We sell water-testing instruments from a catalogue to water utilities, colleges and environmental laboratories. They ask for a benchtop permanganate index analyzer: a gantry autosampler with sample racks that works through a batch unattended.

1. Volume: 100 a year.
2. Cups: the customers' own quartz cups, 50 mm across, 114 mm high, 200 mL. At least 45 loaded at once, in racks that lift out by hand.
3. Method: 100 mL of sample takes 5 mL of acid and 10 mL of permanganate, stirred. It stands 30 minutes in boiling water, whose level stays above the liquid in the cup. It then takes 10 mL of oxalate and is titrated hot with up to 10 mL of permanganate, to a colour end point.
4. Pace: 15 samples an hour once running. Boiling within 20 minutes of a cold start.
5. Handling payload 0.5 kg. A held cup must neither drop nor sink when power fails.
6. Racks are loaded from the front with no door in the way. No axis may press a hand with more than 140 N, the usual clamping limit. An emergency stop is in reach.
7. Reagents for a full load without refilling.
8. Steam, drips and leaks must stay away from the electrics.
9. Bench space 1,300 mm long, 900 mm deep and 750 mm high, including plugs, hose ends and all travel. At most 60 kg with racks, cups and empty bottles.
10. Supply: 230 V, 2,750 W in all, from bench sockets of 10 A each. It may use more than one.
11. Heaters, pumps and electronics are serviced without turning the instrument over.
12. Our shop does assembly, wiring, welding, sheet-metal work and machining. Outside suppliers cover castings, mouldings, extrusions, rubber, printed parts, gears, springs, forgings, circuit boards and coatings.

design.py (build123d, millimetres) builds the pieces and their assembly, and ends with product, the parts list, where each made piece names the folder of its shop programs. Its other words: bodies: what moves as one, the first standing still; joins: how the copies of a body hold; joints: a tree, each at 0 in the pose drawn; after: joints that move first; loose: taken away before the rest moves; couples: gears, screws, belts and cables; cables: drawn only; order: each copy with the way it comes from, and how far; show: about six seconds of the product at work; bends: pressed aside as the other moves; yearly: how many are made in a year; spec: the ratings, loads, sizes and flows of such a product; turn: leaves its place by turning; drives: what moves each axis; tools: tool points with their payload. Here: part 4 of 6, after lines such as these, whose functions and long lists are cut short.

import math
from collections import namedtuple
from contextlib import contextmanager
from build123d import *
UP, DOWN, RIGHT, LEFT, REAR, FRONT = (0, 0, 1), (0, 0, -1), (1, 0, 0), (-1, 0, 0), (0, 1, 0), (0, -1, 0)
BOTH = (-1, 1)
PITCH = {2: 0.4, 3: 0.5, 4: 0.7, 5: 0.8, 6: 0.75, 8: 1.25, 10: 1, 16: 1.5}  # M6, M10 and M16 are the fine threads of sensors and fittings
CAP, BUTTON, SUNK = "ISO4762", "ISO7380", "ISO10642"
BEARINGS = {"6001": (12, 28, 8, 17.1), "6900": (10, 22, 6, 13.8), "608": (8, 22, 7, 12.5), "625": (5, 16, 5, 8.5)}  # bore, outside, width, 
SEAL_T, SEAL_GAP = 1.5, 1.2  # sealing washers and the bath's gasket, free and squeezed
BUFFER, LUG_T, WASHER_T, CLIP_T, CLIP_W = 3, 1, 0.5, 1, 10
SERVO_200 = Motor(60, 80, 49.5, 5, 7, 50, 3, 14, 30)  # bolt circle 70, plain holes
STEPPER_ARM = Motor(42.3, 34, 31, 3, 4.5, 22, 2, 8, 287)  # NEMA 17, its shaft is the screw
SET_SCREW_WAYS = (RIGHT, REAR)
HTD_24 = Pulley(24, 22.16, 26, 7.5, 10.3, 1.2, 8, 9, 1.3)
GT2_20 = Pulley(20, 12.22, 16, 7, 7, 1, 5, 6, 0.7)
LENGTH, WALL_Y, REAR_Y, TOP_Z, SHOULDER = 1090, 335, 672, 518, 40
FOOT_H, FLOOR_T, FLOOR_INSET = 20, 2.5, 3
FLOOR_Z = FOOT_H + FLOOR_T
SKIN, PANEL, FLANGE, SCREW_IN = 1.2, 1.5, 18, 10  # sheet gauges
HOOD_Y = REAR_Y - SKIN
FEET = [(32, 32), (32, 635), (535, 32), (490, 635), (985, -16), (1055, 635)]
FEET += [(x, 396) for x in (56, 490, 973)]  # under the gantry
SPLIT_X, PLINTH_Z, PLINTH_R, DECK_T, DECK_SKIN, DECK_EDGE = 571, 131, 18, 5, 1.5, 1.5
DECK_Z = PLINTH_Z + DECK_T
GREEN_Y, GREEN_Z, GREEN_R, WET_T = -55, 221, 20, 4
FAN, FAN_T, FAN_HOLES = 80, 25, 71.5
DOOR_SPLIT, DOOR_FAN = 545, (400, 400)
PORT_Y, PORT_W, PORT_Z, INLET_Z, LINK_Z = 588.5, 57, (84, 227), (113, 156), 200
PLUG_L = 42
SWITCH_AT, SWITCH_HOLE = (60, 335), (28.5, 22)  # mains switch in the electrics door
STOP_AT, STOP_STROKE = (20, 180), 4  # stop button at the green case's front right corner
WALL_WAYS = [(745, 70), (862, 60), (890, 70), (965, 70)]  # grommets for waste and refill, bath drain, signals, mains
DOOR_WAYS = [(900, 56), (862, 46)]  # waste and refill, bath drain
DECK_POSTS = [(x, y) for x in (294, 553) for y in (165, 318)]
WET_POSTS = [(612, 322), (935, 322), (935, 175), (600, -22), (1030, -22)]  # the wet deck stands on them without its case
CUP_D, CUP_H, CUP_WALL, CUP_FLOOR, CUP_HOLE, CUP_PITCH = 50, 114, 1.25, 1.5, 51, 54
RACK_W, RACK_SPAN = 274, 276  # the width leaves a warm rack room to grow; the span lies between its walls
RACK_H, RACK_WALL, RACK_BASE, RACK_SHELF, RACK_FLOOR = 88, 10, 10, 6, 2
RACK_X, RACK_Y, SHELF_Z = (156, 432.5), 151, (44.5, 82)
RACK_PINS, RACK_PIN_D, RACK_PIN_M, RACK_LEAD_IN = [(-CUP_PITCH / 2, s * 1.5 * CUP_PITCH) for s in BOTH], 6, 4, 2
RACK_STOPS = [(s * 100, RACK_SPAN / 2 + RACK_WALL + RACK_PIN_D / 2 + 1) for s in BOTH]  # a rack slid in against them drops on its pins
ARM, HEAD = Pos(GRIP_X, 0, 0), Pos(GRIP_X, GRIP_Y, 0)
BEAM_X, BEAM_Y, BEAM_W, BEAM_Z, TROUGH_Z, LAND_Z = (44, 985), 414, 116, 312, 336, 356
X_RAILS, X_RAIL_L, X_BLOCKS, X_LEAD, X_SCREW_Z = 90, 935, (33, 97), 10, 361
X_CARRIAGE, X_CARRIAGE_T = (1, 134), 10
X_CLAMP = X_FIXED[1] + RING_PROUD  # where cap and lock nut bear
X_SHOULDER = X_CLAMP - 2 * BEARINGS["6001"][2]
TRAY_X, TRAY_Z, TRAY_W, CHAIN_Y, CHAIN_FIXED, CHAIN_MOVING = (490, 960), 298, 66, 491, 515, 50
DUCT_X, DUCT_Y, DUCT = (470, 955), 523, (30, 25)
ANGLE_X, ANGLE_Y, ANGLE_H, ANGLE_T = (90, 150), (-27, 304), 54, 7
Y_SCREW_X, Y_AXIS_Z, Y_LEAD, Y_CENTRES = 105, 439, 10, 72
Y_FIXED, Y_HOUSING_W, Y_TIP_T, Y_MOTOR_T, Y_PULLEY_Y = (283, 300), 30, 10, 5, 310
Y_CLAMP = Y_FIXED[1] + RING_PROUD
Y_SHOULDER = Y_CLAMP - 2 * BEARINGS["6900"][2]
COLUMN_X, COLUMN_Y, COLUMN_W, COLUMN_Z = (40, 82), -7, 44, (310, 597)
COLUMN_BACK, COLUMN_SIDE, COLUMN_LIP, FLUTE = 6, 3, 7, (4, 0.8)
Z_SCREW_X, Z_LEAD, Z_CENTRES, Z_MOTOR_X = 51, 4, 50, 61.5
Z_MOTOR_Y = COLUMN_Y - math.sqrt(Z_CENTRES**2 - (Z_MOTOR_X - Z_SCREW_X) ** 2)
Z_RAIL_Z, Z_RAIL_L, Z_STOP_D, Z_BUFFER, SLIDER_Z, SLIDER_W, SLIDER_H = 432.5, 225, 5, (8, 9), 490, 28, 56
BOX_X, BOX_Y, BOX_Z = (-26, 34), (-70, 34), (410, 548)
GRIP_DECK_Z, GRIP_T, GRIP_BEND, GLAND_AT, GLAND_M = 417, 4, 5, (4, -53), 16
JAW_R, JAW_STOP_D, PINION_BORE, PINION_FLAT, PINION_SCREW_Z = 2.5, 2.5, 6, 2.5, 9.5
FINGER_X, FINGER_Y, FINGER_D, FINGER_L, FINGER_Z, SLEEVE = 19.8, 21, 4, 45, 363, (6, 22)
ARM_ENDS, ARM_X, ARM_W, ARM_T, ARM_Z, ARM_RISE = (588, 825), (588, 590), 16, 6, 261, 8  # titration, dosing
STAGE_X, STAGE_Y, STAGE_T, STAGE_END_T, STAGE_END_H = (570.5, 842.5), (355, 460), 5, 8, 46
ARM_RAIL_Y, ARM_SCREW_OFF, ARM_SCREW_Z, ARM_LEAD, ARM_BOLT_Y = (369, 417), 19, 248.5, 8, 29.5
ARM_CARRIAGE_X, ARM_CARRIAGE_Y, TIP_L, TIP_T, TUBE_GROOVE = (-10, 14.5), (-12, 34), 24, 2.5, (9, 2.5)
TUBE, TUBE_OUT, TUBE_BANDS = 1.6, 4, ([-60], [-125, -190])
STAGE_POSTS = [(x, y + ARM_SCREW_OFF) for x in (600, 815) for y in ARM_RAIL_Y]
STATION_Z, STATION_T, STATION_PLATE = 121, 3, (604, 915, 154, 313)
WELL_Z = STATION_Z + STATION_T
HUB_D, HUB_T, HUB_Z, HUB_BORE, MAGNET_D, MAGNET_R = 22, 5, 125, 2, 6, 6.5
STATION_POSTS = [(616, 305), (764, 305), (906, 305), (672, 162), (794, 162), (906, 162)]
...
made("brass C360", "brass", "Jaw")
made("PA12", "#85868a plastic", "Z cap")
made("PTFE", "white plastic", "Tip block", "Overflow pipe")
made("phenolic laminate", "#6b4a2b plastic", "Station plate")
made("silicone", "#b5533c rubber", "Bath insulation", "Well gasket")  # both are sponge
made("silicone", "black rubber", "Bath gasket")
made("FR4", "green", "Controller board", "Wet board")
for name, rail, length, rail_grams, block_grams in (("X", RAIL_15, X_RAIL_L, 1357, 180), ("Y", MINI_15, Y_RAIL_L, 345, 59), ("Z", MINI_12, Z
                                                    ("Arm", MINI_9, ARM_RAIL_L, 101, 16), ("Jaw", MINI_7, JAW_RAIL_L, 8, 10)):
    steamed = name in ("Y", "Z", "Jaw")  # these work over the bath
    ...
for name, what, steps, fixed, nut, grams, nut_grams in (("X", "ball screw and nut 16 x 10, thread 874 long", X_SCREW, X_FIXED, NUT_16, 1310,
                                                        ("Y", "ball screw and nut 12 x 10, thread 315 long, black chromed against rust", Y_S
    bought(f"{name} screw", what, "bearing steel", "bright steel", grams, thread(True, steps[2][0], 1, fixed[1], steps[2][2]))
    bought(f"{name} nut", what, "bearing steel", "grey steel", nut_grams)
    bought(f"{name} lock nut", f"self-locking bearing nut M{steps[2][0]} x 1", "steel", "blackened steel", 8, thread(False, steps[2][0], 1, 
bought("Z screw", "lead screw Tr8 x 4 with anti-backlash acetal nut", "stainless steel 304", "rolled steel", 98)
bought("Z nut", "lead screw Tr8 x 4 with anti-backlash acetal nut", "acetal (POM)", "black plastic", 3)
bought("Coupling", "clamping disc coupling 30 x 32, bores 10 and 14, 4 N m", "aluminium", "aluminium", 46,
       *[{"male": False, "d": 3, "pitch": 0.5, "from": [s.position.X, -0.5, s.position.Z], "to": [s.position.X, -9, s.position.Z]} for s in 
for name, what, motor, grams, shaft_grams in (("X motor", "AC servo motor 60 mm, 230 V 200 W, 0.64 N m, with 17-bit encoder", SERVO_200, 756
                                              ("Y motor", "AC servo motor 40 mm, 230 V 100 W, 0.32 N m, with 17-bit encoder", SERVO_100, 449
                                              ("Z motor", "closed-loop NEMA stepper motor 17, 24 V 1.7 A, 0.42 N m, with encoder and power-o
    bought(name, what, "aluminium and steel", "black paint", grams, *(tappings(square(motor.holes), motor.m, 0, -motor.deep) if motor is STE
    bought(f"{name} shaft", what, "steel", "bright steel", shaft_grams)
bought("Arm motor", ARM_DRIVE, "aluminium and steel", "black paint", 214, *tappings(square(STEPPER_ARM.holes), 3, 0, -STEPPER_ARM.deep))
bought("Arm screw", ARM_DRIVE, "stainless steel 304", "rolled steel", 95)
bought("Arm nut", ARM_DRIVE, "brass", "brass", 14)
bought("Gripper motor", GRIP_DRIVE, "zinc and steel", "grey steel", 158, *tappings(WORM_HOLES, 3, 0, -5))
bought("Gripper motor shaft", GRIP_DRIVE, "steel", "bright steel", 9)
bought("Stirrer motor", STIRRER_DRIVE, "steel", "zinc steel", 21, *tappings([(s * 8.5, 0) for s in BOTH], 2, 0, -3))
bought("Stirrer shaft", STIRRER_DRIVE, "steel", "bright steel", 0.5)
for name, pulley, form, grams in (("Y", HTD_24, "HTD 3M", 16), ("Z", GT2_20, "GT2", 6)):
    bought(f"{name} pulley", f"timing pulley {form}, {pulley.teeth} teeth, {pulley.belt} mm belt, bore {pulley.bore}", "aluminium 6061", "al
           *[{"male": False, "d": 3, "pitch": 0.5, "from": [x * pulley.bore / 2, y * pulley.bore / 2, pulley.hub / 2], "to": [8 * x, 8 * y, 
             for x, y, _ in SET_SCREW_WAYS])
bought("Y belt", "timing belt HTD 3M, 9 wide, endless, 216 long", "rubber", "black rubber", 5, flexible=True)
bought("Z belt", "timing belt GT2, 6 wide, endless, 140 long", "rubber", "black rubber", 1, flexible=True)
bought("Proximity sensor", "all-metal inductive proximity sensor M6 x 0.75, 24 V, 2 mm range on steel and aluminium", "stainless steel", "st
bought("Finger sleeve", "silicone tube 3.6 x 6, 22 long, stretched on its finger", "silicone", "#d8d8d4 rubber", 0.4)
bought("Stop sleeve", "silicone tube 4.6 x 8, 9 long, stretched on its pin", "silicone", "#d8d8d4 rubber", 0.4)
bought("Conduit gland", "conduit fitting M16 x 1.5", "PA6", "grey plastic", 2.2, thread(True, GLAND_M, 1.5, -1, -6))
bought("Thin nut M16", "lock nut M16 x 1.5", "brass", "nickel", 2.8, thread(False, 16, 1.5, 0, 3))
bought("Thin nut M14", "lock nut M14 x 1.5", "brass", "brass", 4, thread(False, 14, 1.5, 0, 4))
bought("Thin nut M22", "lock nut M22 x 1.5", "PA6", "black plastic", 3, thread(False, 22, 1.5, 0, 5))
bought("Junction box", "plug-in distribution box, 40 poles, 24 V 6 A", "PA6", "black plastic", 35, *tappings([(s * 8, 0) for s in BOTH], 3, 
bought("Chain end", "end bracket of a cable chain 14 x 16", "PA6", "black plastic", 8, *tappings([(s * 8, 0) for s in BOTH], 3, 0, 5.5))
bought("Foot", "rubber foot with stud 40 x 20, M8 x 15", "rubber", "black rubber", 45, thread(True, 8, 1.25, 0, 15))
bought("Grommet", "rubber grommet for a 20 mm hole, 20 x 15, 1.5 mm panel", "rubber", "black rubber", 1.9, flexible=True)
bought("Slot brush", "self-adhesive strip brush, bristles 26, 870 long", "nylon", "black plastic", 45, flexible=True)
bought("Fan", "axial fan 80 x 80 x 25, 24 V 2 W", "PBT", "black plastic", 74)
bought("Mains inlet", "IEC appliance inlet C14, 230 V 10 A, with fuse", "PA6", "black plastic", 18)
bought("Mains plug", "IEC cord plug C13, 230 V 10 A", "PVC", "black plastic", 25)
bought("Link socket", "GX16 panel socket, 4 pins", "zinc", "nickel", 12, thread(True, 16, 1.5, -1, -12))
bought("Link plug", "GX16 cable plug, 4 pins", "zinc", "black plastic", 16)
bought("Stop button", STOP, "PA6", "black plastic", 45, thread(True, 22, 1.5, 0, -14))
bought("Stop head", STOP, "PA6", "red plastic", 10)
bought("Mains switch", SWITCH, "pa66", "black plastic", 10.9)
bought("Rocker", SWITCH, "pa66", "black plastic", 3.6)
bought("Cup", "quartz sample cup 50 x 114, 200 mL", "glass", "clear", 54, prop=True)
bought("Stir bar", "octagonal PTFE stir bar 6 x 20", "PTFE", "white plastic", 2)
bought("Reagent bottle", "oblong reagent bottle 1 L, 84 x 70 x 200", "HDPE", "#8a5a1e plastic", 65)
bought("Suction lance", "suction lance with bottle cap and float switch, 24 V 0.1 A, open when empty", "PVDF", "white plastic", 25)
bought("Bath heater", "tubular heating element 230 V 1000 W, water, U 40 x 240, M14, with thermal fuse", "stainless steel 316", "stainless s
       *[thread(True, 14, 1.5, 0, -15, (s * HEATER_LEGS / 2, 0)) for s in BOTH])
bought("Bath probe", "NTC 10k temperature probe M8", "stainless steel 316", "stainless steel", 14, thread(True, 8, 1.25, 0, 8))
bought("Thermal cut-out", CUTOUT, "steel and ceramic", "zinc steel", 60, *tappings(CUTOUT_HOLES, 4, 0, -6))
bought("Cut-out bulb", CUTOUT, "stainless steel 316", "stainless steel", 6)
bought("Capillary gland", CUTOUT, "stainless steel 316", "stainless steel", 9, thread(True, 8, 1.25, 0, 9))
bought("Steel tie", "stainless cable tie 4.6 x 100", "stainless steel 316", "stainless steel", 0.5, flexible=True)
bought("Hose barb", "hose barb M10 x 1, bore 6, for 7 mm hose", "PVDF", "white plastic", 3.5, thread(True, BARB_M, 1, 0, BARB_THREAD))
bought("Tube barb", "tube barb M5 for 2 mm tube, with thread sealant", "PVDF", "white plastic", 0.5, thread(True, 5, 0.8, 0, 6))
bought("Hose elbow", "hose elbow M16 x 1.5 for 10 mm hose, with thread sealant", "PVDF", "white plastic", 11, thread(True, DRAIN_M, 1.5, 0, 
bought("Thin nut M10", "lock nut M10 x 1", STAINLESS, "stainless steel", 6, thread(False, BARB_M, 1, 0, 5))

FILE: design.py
for m in (8, 10, 14):
    bought(f"Seal M{m}", f"flat sealing washer {m} x {m + 6} x {SEAL_T}", "silicone", "#b5533c rubber", 0.3)
bought("Leak sensor", "optical leak sensor, self-adhesive, 24 V", "PVC", "white plastic", 8)
bought("Well heater", "silicone band heater 24 V 30 W with thermistor and thermal fuse", "silicone", "#b5533c rubber", 12)
bought("Lamp", "white LED 5 mm, short dome, 20 mA", "epoxy", "clear", 0.3)
bought("Colour sensor", "RGB colour sensor, 8 mm barrel, 5 V, serial output", "brass", "blackened steel", 4)
bought("Level sensor", "non-contact liquid level sensor with strap clip for 30 mm pipe, 24 V", "ABS", "white plastic", 9)
bought("Tube band", "silicone band 8 wide, stretched round an arm and its tubes", "silicone", "#d8d8d4 rubber", 0.2)
bought("Cable tie", "cable tie 3.6 x 140, nylon, 180 N", "pa66", "black plastic", 0.7, flexible=True)
bought("Arm spacer", "aluminium spacer 6 x 3.2 x 8", "aluminium", BLACK, 0.5)
bought("Cable clip", "P-clip for a 9 mm cable", "pa66", "black plastic", 0.8)
bought("Tube clip", "P-clip for a 4 mm bundle", "pa66", "black plastic", 0.5)
bought("Cable duct", "self-adhesive slotted cable duct 30 x 25, 485 long", "PVC", "light grey plastic", 80)
bought("Edge trim", "edge trim for sheet of 1 to 2, 220 long", "rubber EPDM", "black rubber", 9, flexible=True)
bought("Rack pin", "tapered locating pin 6 x 8, stud M4 with hexagon socket", STAINLESS, "stainless steel", 1.8, thread(True, RACK_PIN_M, PITCH[RACK_PIN_M], 0, DECK_T))
bought("Power supply", "enclosed power supply 24 V 450 W, 18.8 A, 225 x 124 x 35", "aluminium", "aluminium", 850, *tappings(PSU_HOLES, 4, 0, 4))
bought("Servo drive", "AC servo drive 230 V 200 W, 1.6 A, 4.8 A peak, pulse input", "ABS V0", "dark grey plastic", 600)
bought("Step drive", "closed-loop stepper drive 24 V 3 A, with current limit, alarm and brake output", "aluminium", "black paint", 220)
bought("Solid state relay", "solid state relay 25 A, 24 to 380 V AC, control 3 to 32 V DC", "PBT", "black plastic", 103)
bought("Mains filter", "mains filter 230 V 6 A", "steel", "zinc steel", 90)
bought("Top-hat rail", "top-hat rail EN 60715 35 x 7.5, 120 long", "steel", "zinc steel", 38)
bought("Breaker", "residual-current breaker 230 V 10 A 30 mA, clips on a top-hat rail", "PA6 V0", "light grey plastic", 115)
bought("Contactor", "contactor, 4 poles, 230 V 25 A, coil 24 V, clips on a top-hat rail", "PA6 V0", "light grey plastic", 210)
bought("Earth bar", f"earth bar 9 x 9, {EARTH_WAYS} screw terminals for 6 mm2", "brass", "brass", 70)
bought("Earth lug", "ring terminal M4, 2.5 mm2", "copper", "tin", 1)
bought("Weld stud", "weld stud M4 x 10, ISO 13918 PT, stainless", STAINLESS, "stainless steel", 0.9, thread(True, 4, 0.7, 2, 10))
bought("Toothed washer", "toothed lock washer M4, DIN 6797 A", "spring steel", "zinc steel", 0.1)
bought("Syringe pump", "syringe pump 10 mL with four-way valve, 6000 steps a stroke, 24 V 1 A, RS-485", "aluminium and PTFE", "black paint", 560)
bought("Peristaltic pump", "peristaltic pump with stepper and driver, 24 V 0.5 A, 100 mL a minute, RS-485", "aluminium and PA6", "black plastic", 210)


def standard(name, size, **more):
    PIECES[name] = {"bought": size, **more}
    return name


# ================================================================ the copies, in the order in which they go together
PLACES, BODIES, JOINS, ORDER = {}, {"frame": []}, [], []
open_groups = [ORDER]


def place(piece, places=(ORIGIN,), body="frame", datum=ORIGIN):
    """Gives the names of new copies of a piece."""
    taken = PLACES.setdefault(piece, [])
    names = [f"{piece}-{len(taken) + k + 1}" for k in range(len(places))]
    taken += [datum * p for p in places]
    BODIES.setdefault(body, []).extend(names)
    return names


def step(names, way=UP, travel=700, **how):
    open_groups[-1].append({"put": names, **(how or {"from": [round(v, 3) for v in way], "travel": travel})})
    return names


def put(piece, places=(ORIGIN,), way=UP, travel=700, body="frame", datum=ORIGIN, **how):
    return step(place(piece, places, body, datum), way, travel, **how)


def pointing(at):
    return tuple(Plane(at).z_dir)


def insert(piece, places, travel, sense=1, body="frame", datum=ORIGIN):
    """Puts small parts in along their own axes."""
    names = place(piece, places, body, datum)
    ways = [tuple(round(sense * v, 3) + 0 for v in pointing(datum * p)) for p in places]
    for way in dict.fromkeys(ways):
        step([n for n, w in zip(names, ways) if w == way], way, travel)
    return names


def screw_name(s):
    """The M2 screws lie under the stirrers' magnets, beside the reagent outlets and over the bath: they are stainless, and not magnetic."""
    kind = {CAP: "Cap", BUTTON: "Button", SUNK: "Sunk"}[s.head]
    return standard(f"{kind} screw M{s.m}x{s.length}", f"{s.head} M{s.m}x{s.length}", **(RUSTLESS if s.m == 2 else {}))


def fasten(*sets, spare=2, **where):
    """Screws and set screws on the axes go in with medium thread lock."""
    for s in sets:
        insert(screw_name(s), s.seats, s.length + spare, **where)


def join(how, these, those):
    JOINS.extend([a, b, how] for a, b in zip(these, those * len(these) if len(those) == 1 else those))


def clinch(sheet, t, *sets):  # nuts and studs are pressed in before the sheet is coated
    for s in sets:
        join("press", insert(standard(f"Clinch nut M{s.m}", f"CLINCH M{s.m}"), [p * FLIP for p in s.below(s.grip + t)], 4), sheet)


@contextmanager
def group(name, way=UP, travel=700, **how):
    """What is built on the bench first, and then goes in as one."""
    open_groups.append([])
    yield
    ORDER.append({"group": name, "steps": open_groups.pop()})
    step([f"@{name}"], way, travel, **how)


def bearing(size, at, way, fixed, turning, datum=ORIGIN, bonded_in=None):
    inner = place(standard(f"Inner ring {size}", f"BEARING {size}"), [at], turning, datum)
    outer = place(standard(f"Outer ring {size}", f"BEARING {size}"), [at], fixed, datum)
    step(inner + outer, way, 40)
    if bonded_in:
        join("glue", outer, bonded_in)  # retaining compound
    return inner


def buffers(places, host, **where):
    join("glue", insert(standard("Buffer", "FOOT 10x3"), places, 5, -1, **where), host)


def grommets(places, sheet, **where):
    join("snap", insert("Grommet", places, 8, -1, **where), sheet)


def sensors(places, reach, **where):
    """Screwed in until their faces stand 1 from what they see, and locked. reach: from the face to the nut."""
    insert("Proximity sensor", places, 25, -1, **where)
    insert(standard("Sensor nut", "ISO4035 M6x0.75"), [at * Pos(0, 0, -reach) * FLIP for at in places], 15, **where)


def fan(k, panel, stud):
    join("press", insert(standard(stud, "STUD M4x35", finish=(GREEN, WHITE)[k]), FAN_STUDS[k], 40, -1), panel)  # flush heads, coated with the panel
    insert("Fan", [FANS[k]], 45)
    insert(standard("Lock nut M4", "ISO10511 M4"), [at * Pos(0, 0, SKIN + FAN_T) for at in FAN_STUDS[k]], 12)


def motor(name, at, way, fixed, turning, datum=ORIGIN):
    return step(place(name, [at], fixed, datum) + place(f"{name} shaft", [at], turning, datum), way, 60)[1:]


def pulley(name, size, at, body, datum):
    insert(f"{name} pulley", [at], 30, body=body, datum=datum)
    length = 8 - size.bore // 2 if size is HTD_24 else 5
    seats = [at * seat(Vector(way) * (size.bore / 2 + length) + (0, 0, size.hub / 2), way) for way in SET_SCREW_WAYS]
    insert(standard(f"Set screw M3x{length}", f"ISO4026 M3x{length}"), seats, 7, body=body, datum=datum)


def dowels(name, size, places, depth, host, **where):
    join("press", insert(standard(name, f"ISO2338 {size}"), [at * Pos(0, 0, -depth) for at in places], 20, **where), host)


def clip(piece, places, **where):
    insert(piece, places, 15, **where)
    fasten(CLIP_FIX.at(*places), **where)


def earth_lug(at):
    insert("Earth lug", [at], 12)
    insert("Toothed washer", [at * Pos(0, 0, LUG_T)], 12)
    insert(standard("Nut M4", "ISO4032 M4"), [at * Pos(0, 0, LUG_T + WASHER_T)], 12)


def earth(sheet):
    at, t = EARTHS[sheet]
    join("press", insert(standard("Earth stud", "STUD M4x10", finish=GREY), [at * Pos(0, 0, -t)], 14, -1), [f"{sheet}-1"])
    earth_lug(at)


def cups(places, body="frame"):
    names = put("Cup", places, travel=110, body=body)
    join("rests", put("Stir bar", [at * Pos(0, 0, CUP_FLOOR) for at in places], travel=120, body=body), names)
    return names


def sealed(piece, m, at):
    """A fitting, screwed down on its washer."""
    insert(f"Seal M{m}", [at * Pos(0, 0, -SEAL_T)], 5, -1)
    insert(piece, [at * Pos(0, 0, -SEAL_GAP)], 30, -1)


put("Floor")
earth("Floor")

put("Foot", [Pos(x, y, FOOT_H) for x, y in FEET], DOWN, 20)
insert(standard("Nut M8", "ISO4032 M8"), [Pos(x, y, FLOOR_Z) for x, y in FEET], 20)

with group("reagent stage"):
    put("Stage shelf")
    put("Tall post", [Pos(x, y, FLOOR_Z) for x, y in STAGE_POSTS], DOWN, 20)
    fasten(STAGE_POST_FIX)
    clip("Tube clip", TUBE_CLIPS)
    REAGENT_ARMS = ("titration", "dosing")
    put("Arm rail", ARM_RAIL_AT)
    fasten(ARM_RAIL_FIX)
    for name, at in zip(REAGENT_ARMS, ARM_AT):
        put("Arm block", [at], LEFT, 60, f"{name} arm")
        put("Arm carriage", [at], body=f"{name} arm")
        fasten(ARM_BLOCK_FIX, body=f"{name} arm", datum=at)
    with group("stage motors", RIGHT, 320):
        motor_plate = put("Stage motor plate")
        for name, drive in zip(REAGENT_ARMS, ARM_MOTOR_AT):
            step(place("Arm motor", [drive]) + place("Arm screw", [drive], f"{name} screw"), RIGHT, 320)
        fasten(ARM_MOTOR_FIX)
        buffers(ARM_BUFFERS[1::2], motor_plate)
    fasten(STAGE_END_FIX[1])
    for name, at in zip(REAGENT_ARMS, ARM_AT):
        put("Arm nut", [ARM_NUT_AT], LEFT, 40, f"{name} arm", at)
        fasten(ARM_NUT_FIX, body=f"{name} arm", datum=at)
    with group("stage tail", LEFT, 40):
        tail_plate = put("Stage tail plate")
        for k, name in enumerate(REAGENT_ARMS):
            bearing("625", seat((STAGE_X[0], ARM_RAIL_Y[k] + ARM_SCREW_OFF, ARM_SCREW_Z), LEFT), RIGHT, "frame", f"{name} screw", bonded_in=tail_plate)
        buffers(ARM_BUFFERS[::2], tail_plate)
        sensors(ARM_SENSORS, ARM_SENSORS[0].position.X - STAGE_X[0] + STAGE_END_T)
    fasten(STAGE_END_FIX[0])
    put("Arm spacer", [Pos(0, y, ARM_SEAT) for y in (0, ARM_BOLT_Y)], body="dosing arm", datum=ARM_AT[1])
    for k, name in enumerate(REAGENT_ARMS):
        on_arm = dict(body=f"{name} arm", datum=ARM_AT[k])
        put(f"{name.title()} arm", **on_arm)
        fasten(ARM_FIX[k], **on_arm)
fasten(POST_FEET[2])

with group("pump panel"):
    panel = put("Pump panel")
    clinch(panel, PANEL, PUMP_FEET, *PUMP_FIX)
    grommets([seat(p, REAR) for p in on_y(PUMP_Y, TUBE_WAYS)], panel)
    put("Syringe pump", [on_plate(p, PUMP_FACE) for p in SYRINGES], REAR, 100)
    put("Peristaltic pump", [on_plate(p, PUMP_FACE) for p in PERISTALTIC], REAR, 60)
    fasten(*PUMP_FIX)
fasten(PUMP_FEET)
with group("partition"):
    panel = put("Partition")
    clinch(panel, SKIN, PARTITION_FEET, *DOOR_MIDDLES)
    grommets([seat(p, RIGHT) for p in on_x(PARTITION_X, PARTITION_WAYS)], panel)
    join("clamp", put("Edge trim", [Pos(PARTITION_X + SKIN / 2, TRIM_Y, PLATE_TOP) * Rot(0, 0, 90)], travel=10), panel)
    earth("Partition")
fasten(PARTITION_FEET)
with group("electrics"):
    panel = put("Electrical plate")
    clinch(panel, PANEL, PLATE_FEET, EARTH_FIX, *UNIT_FIX)
    join("clamp", put("Edge trim", [Pos(TRIM_X, PLATE_Y + PANEL / 2, PLATE_TOP)], travel=10), panel)
    join("press", insert(standard("Board standoff", f"STANDOFF M3x{STANDOFF}"), BOARD_FIX.below(BOARD_T + STANDOFF), 14, -1), panel)
    for piece, places in (("Power supply", [PSU_AT]), ("Servo drive", SERVO_DRIVES), ("Step drive", [STEP_DRIVE_AT]), ("Solid state relay", [SSR_AT]),
                          ("Mains filter", [FILTER_AT]), ("Top-hat rail", [DIN_AT]), ("Earth bar", [EARTH_AT])):
        put(piece, [on_plate(p) for p in places], REAR, 150)
    insert("Toothed washer", EARTH_FIX.below(WASHER_T), 12)
    put("Controller board", [BOARD_PLACE], REAR, 150)
    fasten(PSU_FIX, BOARD_FIX, EARTH_FIX, *UNIT_FIX)
    for piece, x in (("Contactor", CONTACTOR_X), *(("Breaker", x) for x in reversed(BREAKERS))):
        join("snap", put(piece, [on_plate((x, DIN_AT[1]))], REAR, 100), ["Top-hat rail-1"])
fasten(PLATE_FEET)

ON_ARM, ON_HEAD, ON_SLIDE = dict(body="x carriage", datum=ARM), dict(body="y carriage", datum=HEAD), dict(body="z slide", datum=HEAD)
with group("x stage"):
    dowels("Beam dowel", "3x14", BEAM_DOWELS[0] + BEAM_DOWELS[1], 8, put("X beam"))
    put("X rail", X_RAIL_AT)
    fasten(X_RAIL_FIX, spare=8)
    for pair in (X_BLOCK_AT[1::2], X_BLOCK_AT[::2]):  # the carriages slide on from the rails' ends
        put("X block", pair, LEFT, 300, **ON_ARM)
    with group("x bearings"):
        put("X bearing block")
        for x in (X_SHOULDER, X_SHOULDER + BEARINGS["6001"][2]):
            bearing("6001", X_AXIS * Pos(0, 0, x), RIGHT, "frame", "x screw")
        put("X bearing cap", way=RIGHT)
        fasten(X_CAP_FIX)
    fasten(X_HOUSING_FIX)
    with group("x screw", LEFT, 1000):
        screw = step(place("X screw", [X_AXIS], "x screw") + place("X nut", [X_NUT_AT], **ON_ARM))[:1]
        put("X nut bracket", way=RIGHT, travel=900, **ON_ARM)
        fasten(X_NUT_FIX, **ON_ARM)
    insert("X lock nut", [X_AXIS * Pos(0, 0, X_CLAMP)], 40, body="x screw")
    coupling = insert("Coupling", [COUPLING_AT], 40, body="x screw")
    with group("x tail", LEFT, 60):
        tail_plate = put("Left upright")
        bearing("6900", X_AXIS * Pos(0, 0, BEAM_X[0]) * FLIP, RIGHT, "frame", "x screw", bonded_in=tail_plate)
        buffers(X_BUFFERS[:2], tail_plate)
    buffers(X_BUFFERS[2:], put("Right upright", way=RIGHT, travel=60))
    fasten(*BEAM_FIX)
    put("Gantry brace", way=FRONT, travel=20)
    fasten(*BRACE_FIX)
    put("Sensor plate", SENSOR_PLATES, travel=20)
    fasten(SENSOR_PLATE_FIX.at(*SENSOR_PLATES))
    sensors(X_SENSORS, X_SENSOR_REACH)
    join("clamp", screw + motor("X motor", X_MOTOR_AT, RIGHT, "frame", "x screw"), coupling)
    fasten(X_MOTOR_FIX)
    fasten(COUPLING_FIX, spare=12, body="x screw", datum=COUPLING_AT)
    with group("x carriage"):
        dowels("Tongue dowel", "4x20", TONGUE_DOWELS, X_CARRIAGE_T - 1, put("X carriage", **ON_ARM), **ON_ARM)
    fasten(X_BLOCK_FIX, X_BRACKET_FIX, **ON_ARM)
    put("Tongue", **ON_ARM)
    fasten(TONGUE_FIX, **ON_ARM)
    with group("chain tray", REAR):
        tray = put("Chain tray")
        put("Chain end", CHAIN_ENDS[:1])
        fasten(CHAIN_FIX[0])
    fasten(TRAY_FIX)
    join("glue", put("Cable duct", travel=40), tray)
    put("Chain plate", **ON_ARM)
    put("Chain end", CHAIN_ENDS[1:], **ON_ARM)
    fasten(CHAIN_PLATE_FIX, CHAIN_FIX[1], **ON_ARM)
fasten(*UPRIGHT_FEET)

with group("housing", path=[[0, -180, 0], [4, 0, 0], [0, 0, 700]]):
    hood = put("Hood")
    wall = put("Wall", way=FRONT)
    plinth = put("Plinth", way=FRONT)
    join("weld", wall + plinth, hood)  # TIG along the front edge and down the left side, ground flush
    join("weld", plinth, wall)
    clinch(hood, SKIN, HOOD_FIX, PORT_FIX, *DOOR_EDGES, *NICHE_FIX)
    clinch(wall, SKIN, WALL_FIX)
    clinch(plinth, SKIN, PLINTH_FIX, DECK_FIX)
    join("press", insert("Board standoff", WET_BOARD_FIX.below(BOARD_T + STANDOFF), 14, -1), wall)
    earth("Hood")
    grommets([seat(p, REAR) for p in on_y(WALL_Y, WALL_WAYS)], wall)
    join("glue", put("Slot brush", way=REAR, travel=40), wall)
fasten(HOOD_FIX, WALL_FIX, PLINTH_FIX)
join("tie", put("Cable tie", [TIE_AT], in_place="tied", **ON_ARM), ["Chain plate-1"])
for name, at, tip, bands in zip(REAGENT_ARMS, ARM_AT, TIP_AT, TUBE_BANDS):
    for y in bands:
        join("press", put("Tube band", [Pos(0, y, tip.position.Z + TIP_T + ARM_T / 2)], FRONT, 130, f"{name} arm", at), [f"{name.title()} arm-1"])  # stretched on
    put("Tip block", [tip], DOWN, 10, f"{name} arm", at)
    fasten(TIP_FIX.at(tip), body=f"{name} arm", datum=at)

with group("y arm"):
    dowels("Arm dowel", "4x14", [at * FLIP for at in ANGLE_DOWELS], ANGLE_T, put("Y arm", **ON_ARM), **ON_ARM)
    put("Junction box", [ARM_BOX_AT], DOWN, 30, **ON_ARM)
    fasten(ARM_BOX_FIX, **ON_ARM)
    put("Y rail", [Y_RAIL_AT], LEFT, 100, **ON_ARM)
    fasten(Y_RAIL_FIX, **ON_ARM)
    for at in Y_BLOCK_AT:
        put("Y block", [at], REAR, 130, **ON_HEAD)
    put("Y carriage", way=LEFT, travel=100, **ON_HEAD)
    fasten(Y_BLOCK_FIX, **ON_HEAD)
    with group("y bearings"):
        put("Y bearing block", **ON_ARM)
        for y in (Y_SHOULDER, Y_SHOULDER + BEARINGS["6900"][2]):
            bearing("6900", Y_AXIS * Pos(0, 0, y), REAR, "x carriage", "y screw", ARM)
        put("Y bearing cap", way=REAR, **ON_ARM)
        fasten(Y_CAP_FIX, **ON_ARM)
    fasten(Y_HOUSING_FIX, **ON_ARM)
    step(place("Y screw", [Y_AXIS], "y screw", ARM) + place("Y nut", [Y_NUT_AT], **ON_HEAD), FRONT, 400)
    fasten(Y_NUT_FIX, **ON_HEAD)
    insert("Y lock nut", [Y_AXIS * Pos(0, 0, Y_CLAMP)], 40, body="y screw", datum=ARM)
    with group("y tip", FRONT, 60):
        tail_plate = put("Y tip plate", **ON_ARM)
        bearing("608", Y_AXIS * Pos(0, 0, ANGLE_Y[0]) * FLIP, REAR, "x carriage", "y screw", ARM, tail_plate)
        buffers(Y_BUFFERS[:1], tail_plate, **ON_ARM)
    buffers(Y_BUFFERS[1:], put("Y motor plate", way=REAR, travel=60, **ON_ARM), **ON_ARM)
    fasten(Y_TIP_FIX, Y_PLATE_FIX, **ON_ARM)
    motor("Y motor", Y_MOTOR_AT, FRONT, "x carriage", "y motor", ARM)
    put("Y nut plate", way=REAR, travel=40, **ON_ARM)
    fasten(Y_MOTOR_FIX, **ON_ARM)
    Y_PULLEYS = [Y_AXIS * Pos(0, u, Y_PULLEY_Y) for u in (0, Y_CENTRES)]
    pulley("Y", HTD_24, Y_PULLEYS[0], "y screw", ARM)
    pulley("Y", HTD_24, Y_PULLEYS[1], "y motor", ARM)
    put("Y belt", [Y_PULLEYS[0] * Rot(0, 0, 90)], in_place="wound", **ON_ARM)  # slipped on with its motor slid in
    for at, reach in zip(Y_SENSORS, Y_SENSOR_REACH):
        sensors([at], reach, **ON_ARM)
    put("Y belt guard", way=DOWN, travel=20, **ON_ARM)
    fasten(Y_GUARD_FIX, **ON_ARM)
    put("Y cover", travel=100, **ON_ARM)
    fasten(Y_COVER_FIX, **ON_ARM)

    with group("z column", LEFT, 100):
        column = put("Z column", **ON_HEAD)
        put("Z rail", [Z_RAIL_AT], LEFT, 60, **ON_HEAD)
        fasten(Z_RAIL_FIX, **ON_HEAD)
        put("Z block", [Z_BLOCK_AT], UP, 140, **ON_SLIDE)
        pins = insert(standard("Stop pin", f"ISO2338 {Z_STOP_D}x16"), Z_STOPS, 20, -1, **ON_HEAD)
        join("press", pins, column)
        join("press", insert("Stop sleeve", [at * Pos(0, 0, COLUMN_BACK) for at in Z_STOPS], 15, **ON_HEAD), pins)  # stretched on
        fasten(OIL_PLUG, **ON_HEAD)
        clip("Cable clip", [HEAD_CLIP_AT], **ON_HEAD)
        put("Z slider", way=LEFT, travel=60, **ON_SLIDE)
        fasten(Z_BLOCK_FIX, **ON_SLIDE)
        screw = step(place("Z screw", [Z_AXIS], "z screw", HEAD) + place("Z nut", [Z_NUT_AT], **ON_SLIDE), UP, 330)[:1]
        fasten(Z_NUT_FIX, **ON_SLIDE)
        with group("z foot", DOWN, 40):
            ring = bearing("625", Z_AXIS * Pos(0, 0, COLUMN_Z[0]) * FLIP, UP, "y carriage", "z screw", HEAD, put("Z foot plate", **ON_HEAD))
        join("press", ring, screw)  # the journal is ground k5, and drawn at its nominal size
        fasten(Z_FOOT_FIX, **ON_HEAD)
        with group("z top", UP, 120):
            bearing("625", Z_AXIS * Pos(0, 0, COLUMN_Z[1]), DOWN, "y carriage", "z screw", HEAD, put("Z top plate", **ON_HEAD))
            motor("Z motor", Z_MOTOR_AT, DOWN, "y carriage", "z motor", HEAD)
            fasten(Z_MOTOR_FIX, spare=6, **ON_HEAD)
        fasten(Z_TOP_FIX, **ON_HEAD)
        Z_PULLEYS = [Pos(x, y, Z_PLATE_TOP + 1) * Rot(0, 0, 180) for x, y in ((Z_SCREW_X, COLUMN_Y), (Z_MOTOR_X, Z_MOTOR_Y))]
        pulley("Z", GT2_20, Z_PULLEYS[0], "z screw", HEAD)
        pulley("Z", GT2_20, Z_PULLEYS[1], "z motor", HEAD)
        put("Z belt", [seat(Z_PULLEYS[0].position, UP, Z_PULLEYS[1].position - Z_PULLEYS[0].position)], in_place="wound", **ON_HEAD)  # likewise
        put("Z cap", **ON_HEAD)
        fasten(Z_CAP_FIX, **ON_HEAD)
        sensors(Z_SENSORS, (COLUMN_W - SLIDER_W) / 2 - 1, **ON_HEAD)
        cover = put("Z cover", way=FRONT, travel=120, **ON_HEAD)
        fasten(Z_COVER_FIX, **ON_HEAD)
        grommets([HEAD_WAY], cover, **ON_HEAD)
        with group("head shelf", RIGHT):
            put("Head shelf", **ON_HEAD)
            put("Junction box", [JUNCTION_AT], **ON_HEAD)
            fasten(JUNCTION_FIX, **ON_HEAD)
        fasten(HEAD_SHELF_FIX, **ON_HEAD)
    fasten(COLUMN_FIX, spare=45, **ON_HEAD)

    with group("gripper", LEFT, 100):
        frame = put("Gripper frame", **ON_SLIDE)
        step(place("Gripper motor", [WORM_AT], **ON_SLIDE) + place("Gripper motor shaft", [WORM_AT], "pinion", HEAD), path=[[0, 0, 20], [-60, 0, 0]])
        fasten(WORM_FIX, **ON_SLIDE)
        put("Pinion", [PINION_AT], DOWN, 30, "pinion", HEAD)
        insert(standard("Set screw M3x3", "ISO4026 M3x3"), [PINION_AT * PINION_SCREW], 6, body="pinion", datum=HEAD)
        put("Jaw rail", [jaw * JAW_RAIL_AT for jaw in JAWS], DOWN, 30, **ON_SLIDE)
        fasten(JAW_RAIL_FIX, **ON_SLIDE)
        for name, jaw, way in zip(("rear jaw", "front jaw"), JAWS, (FRONT, REAR)):
            put("Jaw block", [jaw * JAW_BLOCK_AT], way, 40, name, HEAD)
        join("press", insert(standard("Jaw stop", f"ISO2338 {JAW_STOP_D}x8"), [JAW_STOP * FLIP], 12, -1, **ON_SLIDE), frame)
        for name, jaw in zip(("rear jaw", "front jaw"), JAWS):
            on_jaw = dict(body=name, datum=HEAD * jaw)
            plate = put("Jaw", way=DOWN, travel=30, **on_jaw)
            fasten(JAW_FIX, **on_jaw)
            tips = [Pos(s * FINGER_X, FINGER_Y, FINGER_Z) for s in BOTH]
            fingers = put(standard("Finger", f"ISO2338 {FINGER_D}x{FINGER_L}", **RUSTLESS), tips, DOWN, 10, **on_jaw)
            join("press", fingers, plate)
            join("press", put("Finger sleeve", tips, DOWN, 30, **on_jaw), fingers)  # stretched on
    fasten(GRIP_FIX, **ON_SLIDE)
    GLAND_PLACE = Pos(*GLAND_AT, BOX_Z[1])
    put("Gripper cover", way=LEFT, travel=80, **ON_SLIDE)
    fasten(BOX_FIX, **ON_SLIDE)
    insert("Conduit gland", [GLAND_PLACE], 20, **ON_SLIDE)
fasten(ANGLE_FIX, spare=10, **ON_ARM)

put("Wet board", [WET_BOARD_PLACE], FRONT, 40)
fasten(WET_BOARD_FIX)
tray = put("Drip tray", travel=200)
join("glue", put("Leak sensor", [Pos(*LEAK_AT, FLOOR_Z + SKIN)], travel=40), tray)

with group("stations", travel=300):
    put("Station plate")
    put("Station post", [Pos(x, y, FLOOR_Z + SKIN) for x, y in STATION_POSTS], DOWN, 20)
    fasten(STATION_POST_FIX)
    for k, well in enumerate(WELLS[0] + WELLS[1], 1):
        face = well * Pos(0, 0, -STATION_T)
        spindle = step(place("Stirrer motor", [face]) + place("Stirrer shaft", [face], f"stirrer {k}"), DOWN, 20)[1:]
        fasten(STIRRER_FIX.at(well))
        hub_at = well * Pos(0, 0, HUB_Z - WELL_Z)
        hub = put("Stirrer hub", [hub_at], body=f"stirrer {k}")
        join("press", hub, spindle)
        join("glue", put(standard("Magnet", f"MAGNET {MAGNET_D}x4"), [hub_at * Pos(s * MAGNET_R, 0, HUB_T - 4) for s in BOTH], body=f"stirrer {k}"), hub)
    for k, well in enumerate(WELLS[0], 1):
        with group(f"titration well {k}"):
            pot = put("Titration well", [well])
            join("glue", put("Well heater", [well * Pos(0, 0, 4)], DOWN, 60), pot)  # silicone adhesive
            join("glue", insert("Lamp", [well * LAMP_AT * Pos(0, 0, 1) * FLIP], 10, -1), pot)
            join("glue", insert("Colour sensor", [well * COLOUR_AT * Pos(0, 0, -3)], 10), pot)
    put("Dosing well", WELLS[1])
    fasten(WELL_FIX.at(*WELLS[0], *WELLS[1]))
    pipe = put("Standpipe", [STANDPIPE_PLACE])
    fasten(STANDPIPE_FIX.at(STANDPIPE_PLACE))
    sealed("Hose barb", BARB_M, STANDPIPE_PLACE)
    insert("Tube barb", [STANDPIPE_PLACE * REFILL_AT * FLIP], 12, -1)
    join("clamp", put("Level sensor", [Pos(*STANDPIPE_AT, LEVEL_Z)], UP, 40), pipe)
fasten(POST_FEET[3])
REAR_POSTS, FRONT_POSTS = slice(3), slice(3, None)
put("Tall post", [Pos(x, y, FLOOR_Z) for x, y in WET_POSTS[REAR_POSTS]])
fasten(POST_FEET[1].some(REAR_POSTS))
with group("wet module", path=[[0, 0, 10], [0, -500, 0]]):
    deck = put("Wet deck")
    join("glue", put("Well gasket", way=DOWN, travel=10) + put("Bath gasket", travel=10), deck)  # self-adhesive
    with group("bath"):
        bath = put("Bath")
        ends = put("Bath plain end", way=LEFT) + put("Bath heater end", way=RIGHT)
        rim, drain = put("Bath rim"), put("Drain socket", [DRAIN_PLACE], DOWN)
        join("weld", ends + rim + drain, bath)  # TIG, leak tested
        join("weld", ends, rim)
        join("weld", insert("Weld stud", [BATH_EARTH_AT, *TERMINAL_STUD_AT], 20), ends[1:])
    insert(standard("Bath screw", f"{BATH_FIX.head} M{BATH_FIX.m}x{BATH_FIX.length}", **RUSTLESS), BATH_FIX.seats, BATH_FIX.length + 2)  # in the steam under the lid
    insert("Seal M14", HEATER_GLANDS, 5)
    heaters = put("Bath heater", [at * Pos(0, 0, SEAL_GAP) for at in HEATERS], path=[[-25, 0, 0], [0, 0, 150]])
    insert("Thin nut M14", [gland * Pos(0, 0, -BATH_T) * FLIP * Rot(0, 0, 30) for gland in HEATER_GLANDS], 30)
    sealed("Hose barb", BARB_M, Pos(*BATH_OUTLET, BATH_Z))
    put("Thin nut M10", [Pos(*BATH_OUTLET, BATH_Z + BATH_T)], travel=12)
    for piece, at in (("Capillary gland", CAPILLARY_PLACE), ("Bath probe", PROBE_PLACE)):
        sealed(piece, 8, at)
        insert(standard("Thin nut M8", "ISO4035 M8", **RUSTLESS), [at * Pos(0, 0, BATH_T)], 25)
    bulb = put("Cut-out bulb", [seat((BULB_X[0], BULB_Y, BULB_Z), RIGHT)], travel=120)  # on top of an element, which is the first to run dry
    ties = put("Steel tie", [Pos(x, BULB_Y, HEATER_Z) * Rot(0, 0, 90) for x in BULB_TIES], in_place="tied")
    join("tie", ties, heaters[:1])
    join("tie", ties, bulb)
    insert("Hose elbow", [DRAIN_PLACE * Pos(0, 0, -DRAIN_H)], 14, -1)
    with group("terminal cover", RIGHT, 100):
        put("Terminal cover")
        put("Thermal cut-out", [CUTOUT_PLACE], path=[[-12, 0, 0], [0, 0, -60]])
        fasten(CUTOUT_FIX)
    insert("Nut M4", [at * Pos(0, 0, SKIN) for at in TERMINAL_STUD_AT], 12)
    join("glue", insert("Bath insulation", [seat((sum(BATH_X) / 2, y, 162), way) for y, way in zip(BATH_Y, (FRONT, REAR))], 20), bath)  # silicone adhesive
    put("Waste trough", way=DOWN, travel=20)
    fasten(WASTE_FIX)
    sealed("Hose barb", BARB_M, Pos(WASTE_X, sum(WASTE_Y) / 2, GREEN_Z - WASTE_H))
    insert(standard("Washer M6", "ISO7089 M6", **RUSTLESS), [BATH_EARTH_AT], 12)
    earth_lug(BATH_LUG_AT)
put("Tall post", [Pos(x, y, FLOOR_Z) for x, y in WET_POSTS[FRONT_POSTS]], FRONT, 60)
fasten(POST_FEET[1].some(FRONT_POSTS), WET_POST_FIX)
# hoses and leads are joined now, while the wet module is open on three sides; the case's own three are plugged in through its hatch
STOP_PLACE = seat((LENGTH, *STOP_AT), RIGHT)
with group("green case", FRONT, 450):
    case = put("Green case")
    clinch(case, SKIN, GREEN_FIX, WET_FIX, HATCH_FIX)
    join("press", put("Clinch nut M4", [p * FLIP for p in CASE_FIX.below(2 * SKIN)], path=[[0, -4, 0], [-30, 0, 0], [0, 40, 0]]), case)
    fan(0, case, "Fan stud")
    earth("Green case")
    step(place("Stop button", [STOP_PLACE]) + place("Stop head", [STOP_PLACE], "stop head"), RIGHT, 50)
    insert("Thin nut M22", [STOP_PLACE * Pos(0, 0, -SKIN) * FLIP], 50)
fasten(GREEN_FIX, WET_FIX)
put("Service hatch", way=RIGHT, travel=20)
fasten(HATCH_FIX)
with group("overflow", travel=150):
    pipe = put("Overflow pipe", [OVERFLOW_PLACE])
    put(standard("O-ring", "ORING {}x{}".format(*O_RING), material="silicone"), [OVERFLOW_PLACE * Pos(0, 0, O_GROOVE[2])], DOWN, 10)
join("rests", pipe, drain)
join("rests", put("Bath shelf", travel=140), bath)
join("rests", put("Bath lid", travel=20), rim)

put("Deck post", [Pos(x, y, FLOOR_Z) for x, y in DECK_POSTS], travel=120)
fasten(POST_FEET[0])
with group("rack deck", FRONT, 500):
    deck = put("Rack deck")
    pins, stops = ([Pos(x + u, RACK_Y + v, PLINTH_Z) for x in RACK_X for u, v in points] for points in (RACK_PINS, RACK_STOPS))
    put("Rack pin", pins)
    join("press", put(standard("Rack stop", f"ISO2338 {RACK_PIN_D}x24", **RUSTLESS), stops), deck)
fasten(DECK_FIX, DECK_POST_FIX)

with group("canopy", FRONT, 500):
    fascia = put("Canopy fascia")
    clinch(fascia, SKIN, *CANOPY_FIX)
    join("weld", put("Canopy liner") + put("Canopy cap"), fascia)  # TIG, ground flush
    join("weld", ["Canopy liner-1"], ["Canopy cap-1"])
fasten(*CANOPY_FIX, CASE_FIX, spare=REAR_Y - WALL_Y)  # with a long driver, from the open rear
with group("niche", RIGHT, 120):
    niche = put("Bottle holder")
    for at, way in ((ORIGIN, FRONT), (Pos(0, sum(NICHE_Y), sum(NICHE_Z)) * FLIP, REAR)):
        join("weld", put("Holder end", [at], way, 20), niche)  # TIG, tight up to the sill
fasten(*NICHE_FIX)
grommets([Pos(*NICHE_WAY, NICHE_Z[1] - SKIN)], niche)
join("rests", put("Pump tray", path=[[0, 0, 5], [30, 0, 0], [0, 100, 0]]), ["Floor-1"])
with group("connectors", LEFT, 80):
    clinch(put("Connector panel"), PANEL, INLET_FIX)
    earth("Connector panel")
    inlets = insert("Mains inlet", INLETS, 40)
    fasten(INLET_FIX)
    LINK_AT = seat((-PANEL, PORT_Y, LINK_Z), LEFT)
    link = insert("Link socket", [LINK_AT], 20)
    insert("Thin nut M16", [LINK_AT * Pos(0, 0, -PANEL) * FLIP], 20)
fasten(PORT_FIX)
SWITCH_PLACE = seat((SWITCH_AT[0], REAR_Y, SWITCH_AT[1]), REAR, LEFT)
ROCKER_AT = SWITCH_PLACE * Pos(0, 0, 1.1) * Rot(0, 8, 0)
for k, name in enumerate(("Electrics door", "Pump door")):
    with group(name.lower(), REAR, 100):
        panel = put(name)
        if k:
            grommets([seat(p, REAR) for p in on_y(HOOD_Y, DOOR_WAYS)], panel)
        else:
            fan(1, panel, "Door stud")
            join("snap", step(place("Mains switch", [SWITCH_PLACE]) + place("Rocker", [ROCKER_AT], "rocker"), REAR, 40)[:1], panel)
        earth(name)
    fasten(DOOR_EDGES[k], DOOR_MIDDLES[k])
for k, at in enumerate(BOTTLES, 1):
    with group(f"reagent {k}", path=[[0, 0, NICHE_SILL], [120, 0, 0]]):
        bottle = put("Reagent bottle", [Pos(*at, BOTTLE_Z)])
        join("rests", put("Suction lance", [Pos(*at, BOTTLE_Z)]), bottle)  # its cap's thread
    join("rests", bottle, niche)
join("press", insert("Mains plug", INLETS, 30) + insert("Link plug", [LINK_AT], 20), inlets + link)  # held by their contacts and a screw ring

CUP_PLACES = [[(i, j) for i in range(-2, 3) for j in range(-2, 3)], [(2, -2)]]
for k, (x, filled) in enumerate(zip(RACK_X, CUP_PLACES), 1):
    rack = Pos(x, RACK_Y, DECK_Z)
    with group(f"rack {k}", path=[[0, 0, 10], [0, -400, 0]]):
        base = put("Rack base", [rack])
        for turn, way in ((180, FRONT), (0, REAR)):
            walls = put("Rack wall", [rack * Rot(0, 0, turn) * Pos(0, RACK_SPAN / 2 + RACK_WALL, 0) * Rot(90, 0, 0)], way, 30)
            join("weld", walls, base)  # hot air, with PP rod
        for z in SHELF_Z:
            join("weld", [f"Rack wall-{2 * k - 1}", f"Rack wall-{2 * k}"], put("Rack shelf", [rack * Pos(0, 0, z)], LEFT, 300))
        join("rests", cups([rack * Pos(i * CUP_PITCH, j * CUP_PITCH, RACK_FLOOR) for i, j in filled]), base)
    join("rests", base, deck)
join("rests", cups([Pos(*BATH_PLACES[5], BATH_SHELF_Z)]), ["Bath shelf-1"])
PICK, DROP = (RACK_X[1], RACK_Y - 2 * CUP_PITCH), BATH_PLACES[3]
cups([Pos(*PICK, DECK_Z + RACK_FLOOR)], "sample cup")


# ================================================================ cables and hoses; the ways under the covers
CABLES = []
BEND = 3.1  # radius of a bend, in diameters
PLUG_H = 6  # a lead ends in its socket, so far above the board


def mark(body, point, heading):
    return [body, [round(v, 2) for v in Vector(point)], [round(v, 3) for v in Vector(heading).normalized()]]


def run(d, corners, body="frame", datum=ORIGIN):
    """Straight runs on one body, joined by bends."""
    points = [(datum * Pos(Vector(c))).position for c in corners]
    ways = [(b - a).normalized() for a, b in zip(points, points[1:])]
    marks = [mark(body, points[0], ways[0])]
    for corner, u, v in zip(points[1:], ways, ways[1:]):
        reach = BEND * d * math.tan(math.radians(u.get_angle(v)) / 2)
        marks += [mark(body, corner - u * reach, u), mark(body, corner + v * reach, v)]
    return marks + [mark(body, points[-1], ways[-1])]


def hanging(marks, body="frame", datum=ORIGIN):
    """A free loop through points with their headings."""
    return [mark(body, (datum * Pos(*point)).position, heading) for point, heading in marks]


def cable(d, *legs, finish="black rubber"):
    CABLES.append({"d": d, "finish": finish, "through": [m for leg in legs for m in leg]})


def lead(d, *corners, finish="grey rubber", **where):
    cable(d, run(d, corners, **where), finish=finish)


def beside(corners, offset):
    """The corners of a line that keeps its place in a bundle."""
    points = [Vector(c) for c in corners]
    ways = [(b - a).normalized() for a, b in zip(points, points[1:])]
    offsets = [Vector(offset)]
    for u, v in zip(ways, ways[1:] + ways[-1:]):
        offsets.append(offsets[-1] - u * offsets[-1].dot(u + v) / u.dot(u + v))
    return [p + o for p, o in zip(points, offsets)]


def pair(d, aside, *corners):
    """Two wires side by side."""
    for s, finish in zip(BOTH, ("red rubber", "black rubber")):
        lead(d, *beside(corners, Vector(aside).normalized() * s * 0.55 * d), finish=finish)


def hose(d, *corners):
    lead(d, *corners, finish="white plastic")


def spot(at, x=0, y=0, z=0):
    return tuple((at * Pos(x, y, z)).position)


def unit(middle, dx, dz, height):
    """A terminal of a unit on the electrical plate."""
    return middle[0] + dx, PLATE_FACE + height, middle[1] + dz


def socket(name):
    x, y = SOCKETS[name]
    return unit(BOARD_AT, -x, y, STANDOFF - PANEL + BOARD_T + PLUG_H)


def out(point, y):
    return point[0], y, point[2]


def jumper(d, a, b, y, finish="grey rubber"):
    lead(d, a, out(a, y), out(b, y), b, finish=finish)


def from_board(d, name, y, *corners):
    lead(d, socket(name), out(socket(name), y), *corners)


def rail_terminal(x, side):
    return unit((x, DIN_AT[1]), 0, side * 32, 52)


# cords on the bench
PLUG_END, PIN_END, EARTH = -PANEL - PLUG_L, 32 - PANEL, "#9ab82a rubber"
for d, z, reach in ((6, INLET_Z[0] + 4, 290), (6, INLET_Z[1] + 4, 340), (5, LINK_Z, 260)):
    cable(d, hanging([((PLUG_END, PORT_Y, z), LEFT), ((-reach / 2, PORT_Y, 0.68 * z), (-1, 0, -z / 200)), ((-reach, PORT_Y, d / 2), LEFT)]))

# mains
FILTER_IN, FILTER_OUT = (unit(FILTER_AT, s * 16, 0, 29) for s in BOTH)
BREAKER_IN, BREAKER_OUT = ([rail_terminal(x, side) for x in BREAKERS] for side in BOTH)
POLES_OUT, POLES_IN = ([rail_terminal(CONTACTOR_X + s * 9, side) for s in BOTH] for side in BOTH)
SERVO_POWER, SERVO_MOTOR = ([unit(drive, 10, z, 120) for drive in SERVO_DRIVES] for z in (-45, 0))
SERVO_PULSE, SERVO_ENCODER = ([unit(drive, -10, z, 116) for drive in SERVO_DRIVES] for z in (-30, 35))
PSU_MAINS, PSU_BOARD = (unit(PSU_AT, -101, s * 35, 16) for s in BOTH)
SWITCH_TABS = [spot(SWITCH_PLACE, x, 0, -26) for x in (0, 10)]
ON_TRIM = PLATE_TOP + TRIM[2] + 1.3  # thin leads cross the plate and the partition on their edge trims
lead(5, (PIN_END, PORT_Y, INLET_Z[0] + 3), (FILTER_IN[0], PORT_Y, INLET_Z[0] + 3), out(FILTER_IN, 560), FILTER_IN)
lead(5, (PIN_END, PORT_Y, INLET_Z[1] + 3), (BREAKERS[1], PORT_Y, INLET_Z[1] + 3), out(BREAKER_IN[1], PORT_Y), BREAKER_IN[1])
# the switch has insulated receptacles, and a loop in each lead lets its door be laid aside
lead(5, FILTER_OUT, out(FILTER_OUT, 612), (FILTER_OUT[0], 612, 420), (SWITCH_TABS[0][0], 612, 420), out(SWITCH_TABS[0], 612), SWITCH_TABS[0])
lead(5, SWITCH_TABS[1], out(SWITCH_TABS[1], 602), (SWITCH_TABS[1][0], 602, 430), (84, 602, 430), (84, 602, BREAKER_IN[0][2]), out(BREAKER_IN[0], 578), BREAKER_IN[0])
for k in (0, 1):
    jumper(4, BREAKER_OUT[k], POLES_IN[k], 572 + 8 * k)
jumper(4, BREAKER_OUT[0], PSU_MAINS, 645)
jumper(4, POLES_OUT[0], SERVO_POWER[0], 638)
jumper(4, *SERVO_POWER, 652)
jumper(5, POLES_OUT[1], unit(SSR_AT, 0, 16, 23), 575)


def to_wet_bay(way, u, v, high):
    """Through the partition, under the pumps at that height, and through the wall; u and v are the lead's place in both grommets."""
    (y, z), (x, low) = PARTITION_WAYS[way], WALL_WAYS[3 - way]
    rise = [(560, y + u, z + v), (620, y + u, high + v)] * (high > z)
    return [(490, y + u, z + v), *rise, (x + u, y + u, high + v), (x + u, 460, high + v), (x + u, 385, low + v)]


MAINS_X, MAINS_Z = WALL_WAYS[3]
SSR_OUT, CUTOUT_IN = unit(SSR_AT, 10, -16, 23), spot(CUTOUT_PLACE, 0, -18, -15)
lead(6, SSR_OUT, out(SSR_OUT, 570), (170, 570, 58), (440, 570, 58), *to_wet_bay(0, 0, 3, 82), (MAINS_X, 130, MAINS_Z + 3), (*CUTOUT_IN[:2], MAINS_Z), CUTOUT_IN)
for gland in HEATER_GLANDS:
    end = spot(gland, z=SEAL_GAP - 24)
    side = end[1] - CUTOUT_AT[0]
    corners = [spot(CUTOUT_PLACE, side, HEATER_Z - CUTOUT_AT[1], -30)]
    if abs(side) > 22:
        corners = [spot(CUTOUT_PLACE, math.copysign(22, side), HEATER_Z - CUTOUT_AT[1], -20), (TERMINAL_X - SKIN - 20, *end[1:])]
    lead(2.5, *corners, end, finish="#b5533c rubber")
lead(1.2, spot(CUTOUT_PLACE, 0, CAPILLARY_AT[1] - CUTOUT_AT[1], -30), (868, *CAPILLARY_AT), (840, BULB_Y, BULB_Z), (BULB_X[1], BULB_Y, BULB_Z), finish="stainless steel")

# protective earth
LUGS = {sheet: [spot(at, 0, 12, z) for z in (4, 24)] for sheet, (at, _) in {**EARTHS, "Bath": (BATH_LUG_AT, 0)}.items()}


def earthing(way, x, y, *corners):
    """From its own terminal of the bar, out at one side and rearward to y."""
    terminal = unit(EARTH_AT, 0, earth_ways()[way], EARTH_BAR[2] / 2)
    lead(2.5, terminal, (x, *terminal[1:]), (x, y, terminal[2]), *corners, finish=EARTH)


for way, z in zip((3, 9), INLET_Z):
    earthing(way, 52, PORT_Y, (PIN_END, PORT_Y, z + 9))
earthing(11, 52, LUGS["Connector panel"][0][1], LUGS["Connector panel"][0])
earthing(10, 56, 615, (SCREW_IN, 635, LUGS["Hood"][0][2]), LUGS["Hood"][0])
earthing(0, 90, LUGS["Floor"][0][1], LUGS["Floor"][0])
earthing(5, 52, 625, (70, 640, 50), (190, 650, 50), (90, 640, LUGS["Electrics door"][0][2]), LUGS["Electrics door"][0])
earthing(6, 90, 600, (90, 622, 128), (500, 622, 128), (500, *LUGS["Partition"][0][1:]), LUGS["Partition"][0])
earthing(8, 86, 576, (86, 576, ON_TRIM), (640, 576, ON_TRIM), (680, 620, 330), (600, 640, LUGS["Pump door"][0][2]), LUGS["Pump door"][0])
for way, u, sheet, corners in ((1, -2.5, "Bath", [(MAINS_X - 2.5, 200, MAINS_Z - 3), (975, 52, MAINS_Z - 3), (975, *LUGS["Bath"][0][1:])]),
                               (2, 2.5, "Green case", [(MAINS_X + 2.5, 230, MAINS_Z - 3), (1050, 130, 50), (1050, *LUGS["Green case"][0][1:])])):
    earthing(way, 91.5 - u, 548 + u, (91.5 - u, 548 + u, 52), *to_wet_bay(0, u, -3, 82), *corners, LUGS[sheet][0])

# 24 V and signals in the housing
STEP_POWER, STEP_MOTOR, STEP_PULSE = (unit(STEP_DRIVE_AT, x, 31, 22) for x in (35, 0, -35))
jumper(5, PSU_BOARD, socket("24 V"), 555, "red rubber")
lead(3, socket("z supply"), out(socket("z supply"), 548), (330, 548, 135), out(STEP_POWER, 548), STEP_POWER, finish="red rubber")
from_board(3, "z pulse", 562, (319, 562, 132), (STEP_PULSE[0], 562, 132), STEP_PULSE)
for name, pulse in zip(("x pulse", "y pulse"), SERVO_PULSE):
    jumper(3, socket(name), pulse, 630)
SSR_IN = unit(SSR_AT, -10, -16, 23)
from_board(2.5, "heater relay", 578, (335, 578, SSR_IN[2]), out(SSR_IN, 578), SSR_IN)
jumper(2.5, socket("contactor"), rail_terminal(CONTACTOR_X, 1), 642)
from_board(4, "link", 635, (60, 635, LINK_Z), (60, PORT_Y, LINK_Z), (12 - PANEL, PORT_Y, LINK_Z))
pair(1.6, RIGHT, socket("door fan"), out(socket("door fan"), 600), (DOOR_FAN[0], 600, DOOR_FAN[1]), (DOOR_FAN[0], HOOD_Y - FAN_T, DOOR_FAN[1]))
X_TAILS, ARM_TAILS = ([spot(sensor, z=-20) for sensor in row] for row in (X_SENSORS, ARM_SENSORS))
from_board(2.5, "x home", 528, (310, 528, ON_TRIM), (22, 528, ON_TRIM), (22, X_TAILS[0][1], 428), (*X_TAILS[0][:2], 428), X_TAILS[0])
for k, (name, tail) in enumerate(zip(REAGENT_ARMS, ARM_TAILS)):
    x = socket(f"{name} home")[0]
    from_board(2.5, f"{name} home", 528, (x, 528, ON_TRIM), (x, tail[1], ON_TRIM), (542, tail[1], ON_TRIM), (542, *tail[1:]), tail)
DUCT_FLOOR = TRAY_Z + PANEL + 1.4


def ducted(d, start, rear, lane, *corners, layer=0):
    """Through the duct, which carries the loom over the partition; corners begin where it turns out of its lane."""
    y, z = DUCT_Y + lane, DUCT_FLOOR + d / 2 + 6 * layer
    x = DUCT_X[0] - 32 + 1.3 * lane
    lead(d, start, out(start, rear), *[(start[0] + 20, rear, z)] * (rear > 600), (x, min(rear, 575 + lane), z), (x, y, z), (corners[0][0], y, z), *corners)


for d, start, rear, lane, x in ((6, SERVO_MOTOR[0], 656, 10, 1020), (5, SERVO_ENCODER[0], 638, 3.5, 1058)):
    ducted(d, start, rear, lane, (x, 490, X_SCREW_Z), (x, BEAM_Y + SERVO_200.side / 2 - 0.3, X_SCREW_Z))
ducted(2.5, socket("x end"), 540, -12, (1003, X_TAILS[1][1], 428), (*X_TAILS[1][:2], 428), X_TAILS[1])
for k, name in enumerate(REAGENT_ARMS):
    back, x = spot(ARM_MOTOR_AT[k], z=-STEPPER_ARM.length), 970 + 7 * k
    ducted(4, socket(f"{name} motor"), 546 + 8 * k, -7.5 + 5 * k, (x, DUCT_Y - 7.5 + 5 * k, back[2]), (x, *back[1:]), back)
LANCES = [(x, y, BOTTLE_Z + BOTTLE_H + 8) for x, y in BOTTLES]
FLOATS = [(x + 2.5, y, z) for x, y, z in LANCES]
ducted(3, socket("reagents"), 572, 10, (1000, 590, 330), (FLOATS[3][0], FLOATS[3][1] + 1.2, 330), (FLOATS[3][0], FLOATS[3][1] + 1.2, FLOATS[3][2]), layer=1)
for (x, y0, z), (_, y1, _) in zip(FLOATS, FLOATS[1:]):
    lead(2, (x, y0 + 1.2, z), (x, y0 + 1.2, z + 14), (x, y1 - 1.5, z + 14), (x, y1 - 1.5, z))
PUMP_BACKS = on_y(PUMP_FACE - 85, SYRINGES) + on_y(PUMP_FACE - 48, PERISTALTIC)
(SIGNAL_Y, SIGNAL_Z), PUMP_IN = PARTITION_WAYS[1], (PUMP_BACKS[0][0], PUMP_BACKS[0][1], 190)
from_board(4, "pumps", 560, (400, 560, SIGNAL_Z + 4.9), (430, SIGNAL_Y - 0.9, SIGNAL_Z + 4.9), (545, SIGNAL_Y - 0.9, SIGNAL_Z + 4.9), (570, 490, 135), out(PUMP_IN, 490), PUMP_IN)
for a, b in zip(PUMP_BACKS, PUMP_BACKS[1:]):
    jumper(4, (a[0] + 8, *a[1:]), (b[0] - 8, *b[1:]), min(a[1], b[1]) - 14)


# wet module: each lead rises to its socket from a loop below it, so that no drip follows it in
def to_wet_board(name, y, z, x0=None):
    x, top = WET_BOARD_AT[0] + WET_SOCKETS[name][0], WET_BOARD_AT[1] + WET_SOCKETS[name][1]
    return [(x0, y, z)] * bool(x0) + [(x, y, z), (x, y, top), (x, WET_BOARD_PLACE.position.Y - BOARD_T - PLUG_H, top)]


SIGNALS_X, SIGNALS_Z = WALL_WAYS[2]
for d, name, rear, u, y, z in ((7, "wet module", 590, 3.7, 288, 54), (5, "wet sensors", 570, -4.3, 278, 50)):
    from_board(d, name, rear, (socket(name)[0] - 30, rear, SIGNAL_Z), *to_wet_bay(1, u, 0, SIGNAL_Z), (SIGNALS_X + u, y, SIGNALS_Z), *to_wet_board(name, y, z))
from_board(4, "stop", 595, (450, 595, SIGNAL_Z - 4.9), *to_wet_bay(1, -0.9, -4.9, SIGNAL_Z), (SIGNALS_X - 0.9, 315, SIGNALS_Z - 4.9), (SIGNALS_X - 0.9, 260, 48),
           (1020, 200, 48), (1020, STOP_AT[0], 60), (1020, *STOP_AT), spot(STOP_PLACE, z=-42))
